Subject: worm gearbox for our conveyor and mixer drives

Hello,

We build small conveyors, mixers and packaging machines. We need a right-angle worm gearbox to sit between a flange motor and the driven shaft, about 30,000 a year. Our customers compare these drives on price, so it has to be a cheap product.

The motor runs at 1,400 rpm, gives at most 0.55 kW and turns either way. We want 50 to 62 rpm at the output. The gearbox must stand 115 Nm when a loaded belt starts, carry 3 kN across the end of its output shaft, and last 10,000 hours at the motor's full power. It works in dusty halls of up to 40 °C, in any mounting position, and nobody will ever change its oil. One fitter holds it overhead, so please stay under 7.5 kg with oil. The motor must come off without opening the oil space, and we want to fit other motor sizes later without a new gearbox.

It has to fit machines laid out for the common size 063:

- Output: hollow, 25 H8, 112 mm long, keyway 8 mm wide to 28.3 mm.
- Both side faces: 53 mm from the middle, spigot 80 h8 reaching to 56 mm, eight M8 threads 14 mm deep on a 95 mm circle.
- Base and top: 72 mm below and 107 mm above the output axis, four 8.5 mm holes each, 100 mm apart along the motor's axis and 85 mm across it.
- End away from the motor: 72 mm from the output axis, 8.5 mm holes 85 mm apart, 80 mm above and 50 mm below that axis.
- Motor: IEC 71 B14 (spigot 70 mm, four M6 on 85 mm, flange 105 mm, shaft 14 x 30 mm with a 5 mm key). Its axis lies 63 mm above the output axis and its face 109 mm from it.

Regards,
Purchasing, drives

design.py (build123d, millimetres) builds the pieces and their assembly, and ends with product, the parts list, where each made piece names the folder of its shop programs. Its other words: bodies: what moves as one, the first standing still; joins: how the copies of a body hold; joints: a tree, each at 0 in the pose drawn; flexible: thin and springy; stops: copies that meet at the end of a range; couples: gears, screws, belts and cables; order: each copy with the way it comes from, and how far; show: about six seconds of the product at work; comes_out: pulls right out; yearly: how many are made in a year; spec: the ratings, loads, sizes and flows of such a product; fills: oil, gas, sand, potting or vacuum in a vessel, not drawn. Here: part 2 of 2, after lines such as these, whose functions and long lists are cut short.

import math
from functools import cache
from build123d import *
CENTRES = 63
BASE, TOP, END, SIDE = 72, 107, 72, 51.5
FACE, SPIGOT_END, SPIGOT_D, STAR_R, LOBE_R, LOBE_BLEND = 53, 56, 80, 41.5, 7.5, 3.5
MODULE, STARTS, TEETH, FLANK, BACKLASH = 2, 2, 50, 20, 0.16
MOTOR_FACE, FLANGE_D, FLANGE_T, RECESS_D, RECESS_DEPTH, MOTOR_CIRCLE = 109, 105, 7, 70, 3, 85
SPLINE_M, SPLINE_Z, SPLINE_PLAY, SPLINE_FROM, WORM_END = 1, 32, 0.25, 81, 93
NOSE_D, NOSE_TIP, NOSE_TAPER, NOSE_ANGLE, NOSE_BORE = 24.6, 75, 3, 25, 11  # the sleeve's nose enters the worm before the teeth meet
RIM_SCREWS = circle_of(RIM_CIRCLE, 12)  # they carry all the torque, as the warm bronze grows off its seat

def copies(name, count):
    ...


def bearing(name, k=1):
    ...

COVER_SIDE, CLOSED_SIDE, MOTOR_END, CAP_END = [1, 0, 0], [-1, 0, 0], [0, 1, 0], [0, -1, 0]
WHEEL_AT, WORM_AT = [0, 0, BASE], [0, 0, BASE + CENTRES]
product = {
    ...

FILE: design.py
    "joints": [
        {"name": "input", "type": "hinge", "on": "case", "moves": "worm", "at": WORM_AT, "axis": MOTOR_END},
        {"name": "output", "type": "hinge", "on": "case", "moves": "wheel", "at": WHEEL_AT, "axis": COVER_SIDE},
        # in service the sleeve's shoulder lies on the end of the motor's shaft, which holds it 1 clear of its stop
        {"name": "coupling", "type": "slide", "on": "worm", "moves": "sleeve", "at": [0, WORM_END, BASE + CENTRES], "axis": MOTOR_END,
         "range": [0, WORM_END - NOSE_TIP], "comes_out": True},
    ],
    "stops": [{"joint": "coupling", "at": 0, "between": ["Input sleeve-1", "Worm-1"]}],
    "couples": [{"follows": "output", "drive": "input", "ratio": STARTS / TEETH, "between": ["Wheel rim-1", "Worm-1"]}],
    "order": [
        {"put": ["Housing-1"]},
        {"put": ["Shim-2"], "from": COVER_SIDE, "travel": 100},
        {"group": "wheel", "steps": [
            {"put": ["Wheel hub-1"]},
            {"put": ["Wheel rim-1"], "from": COVER_SIDE, "travel": 70},
            {"put": copies("Rim screw", len(RIM_SCREWS)), "from": COVER_SIDE, "travel": 30},  # crosswise to 10 Nm, on degreased faces
            {"put": bearing("Output", 1), "from": COVER_SIDE, "travel": 35},
            {"put": bearing("Output", 2), "from": CLOSED_SIDE, "travel": 35}]},
        {"put": ["@wheel"], "from": COVER_SIDE, "travel": 115},
        {"put": ["Worm-1"], "path": [[0, 0, 5.7], [0, 150, 0]]},  # passed in over the wheel, then lowered into its throat
        {"put": bearing("Floating"), "from": MOTOR_END, "travel": 50},  # a mandrel backs the worm while each bearing is pressed on
        {"put": bearing("Fixed"), "from": CAP_END, "travel": 40},
        {"put": ["Shaft shim-1", "Bore shim-1"], "from": CAP_END, "travel": 20},
        {"put": ["Spacer-1"], "from": CAP_END, "travel": 20},
        {"put": ["Shaft circlip-1"], "from": CAP_END, "travel": 20},
        {"put": ["Bore circlip-1"], "from": CAP_END, "travel": 20},
        {"group": "cover", "steps": [
            {"put": ["Side cover-1"]},
            {"put": ["O-ring-1"], "from": CLOSED_SIDE, "travel": 15},
            {"put": ["Shim-1"], "from": CLOSED_SIDE, "travel": 25}]},
        {"put": ["@cover"], "from": COVER_SIDE, "travel": 35},
        {"put": copies("Cover screw", 8), "from": COVER_SIDE, "travel": 30},
        {"put": ["Output seal-1"], "from": COVER_SIDE, "travel": 15},  # each lip seal goes on over a thin fitting sleeve
        {"put": ["Output seal-2"], "from": CLOSED_SIDE, "travel": 15},
        {"put": ["Input seal-1"], "from": MOTOR_END, "travel": 30},
        {"put": ["End cap-1"], "from": CAP_END, "travel": 15},
        {"put": ["Plug ring-1"], "from": [0, 0, 1], "travel": 15},
        {"put": ["Fill plug-1"], "from": [0, 0, 1], "travel": 25},
        {"put": ["Motor flange-1"], "from": MOTOR_END, "travel": 20},
        {"put": copies("Flange screw", 4), "from": MOTOR_END, "travel": 50},
        {"group": "sleeve", "steps": [{"put": ["Input sleeve-1"]}, {"put": ["Grub screw-1"], "from": CLOSED_SIDE, "travel": 15}]},
        {"put": ["@sleeve"], "from": MOTOR_END, "travel": 40},  # its teeth are packed with coupling grease
        {"put": ["Nameplate-1"], "from": CAP_END, "travel": 20},
    ],
    "show": [{"move": {"input": 4500}, "seconds": 6, "steady": True}],
    "fills": [{"in": "Housing-1", "of": "synthetic oil", "litres": 0.33}],
    "spec": {
        "size": [2 * SPIGOT_END, END + MOTOR_FACE, BASE + CENTRES + FLANGE_D / 2],
        "grams": 6200,
        "mates": [["Wheel hub-1", "worm box 063"], ["Wheel hub-1", "keyed hub 25"], ["Motor flange-1", "IEC 71 B14 input"], ["Input sleeve-1", "keyed hub 14"]],
        # the gearing's rating, 1 kW in; the largest frame 71 motor gives 3.75 Nm in and 73 Nm out
        "work": [{"drive": "input", "by": "motor", "out": "output", "travel": 360 * STARTS / TEETH, "newtons": 130000, "rated": 6700}],
        "loads": [{"joint": "output", "newton_metres": 130}, {"in": "Housing-1", "bar": 0.4},
                  {"on": "Wheel hub-1", "newtons": 3500, "way": [0, 0, -1], "at": [SPIGOT_END, 0, BASE]}],
    },
}
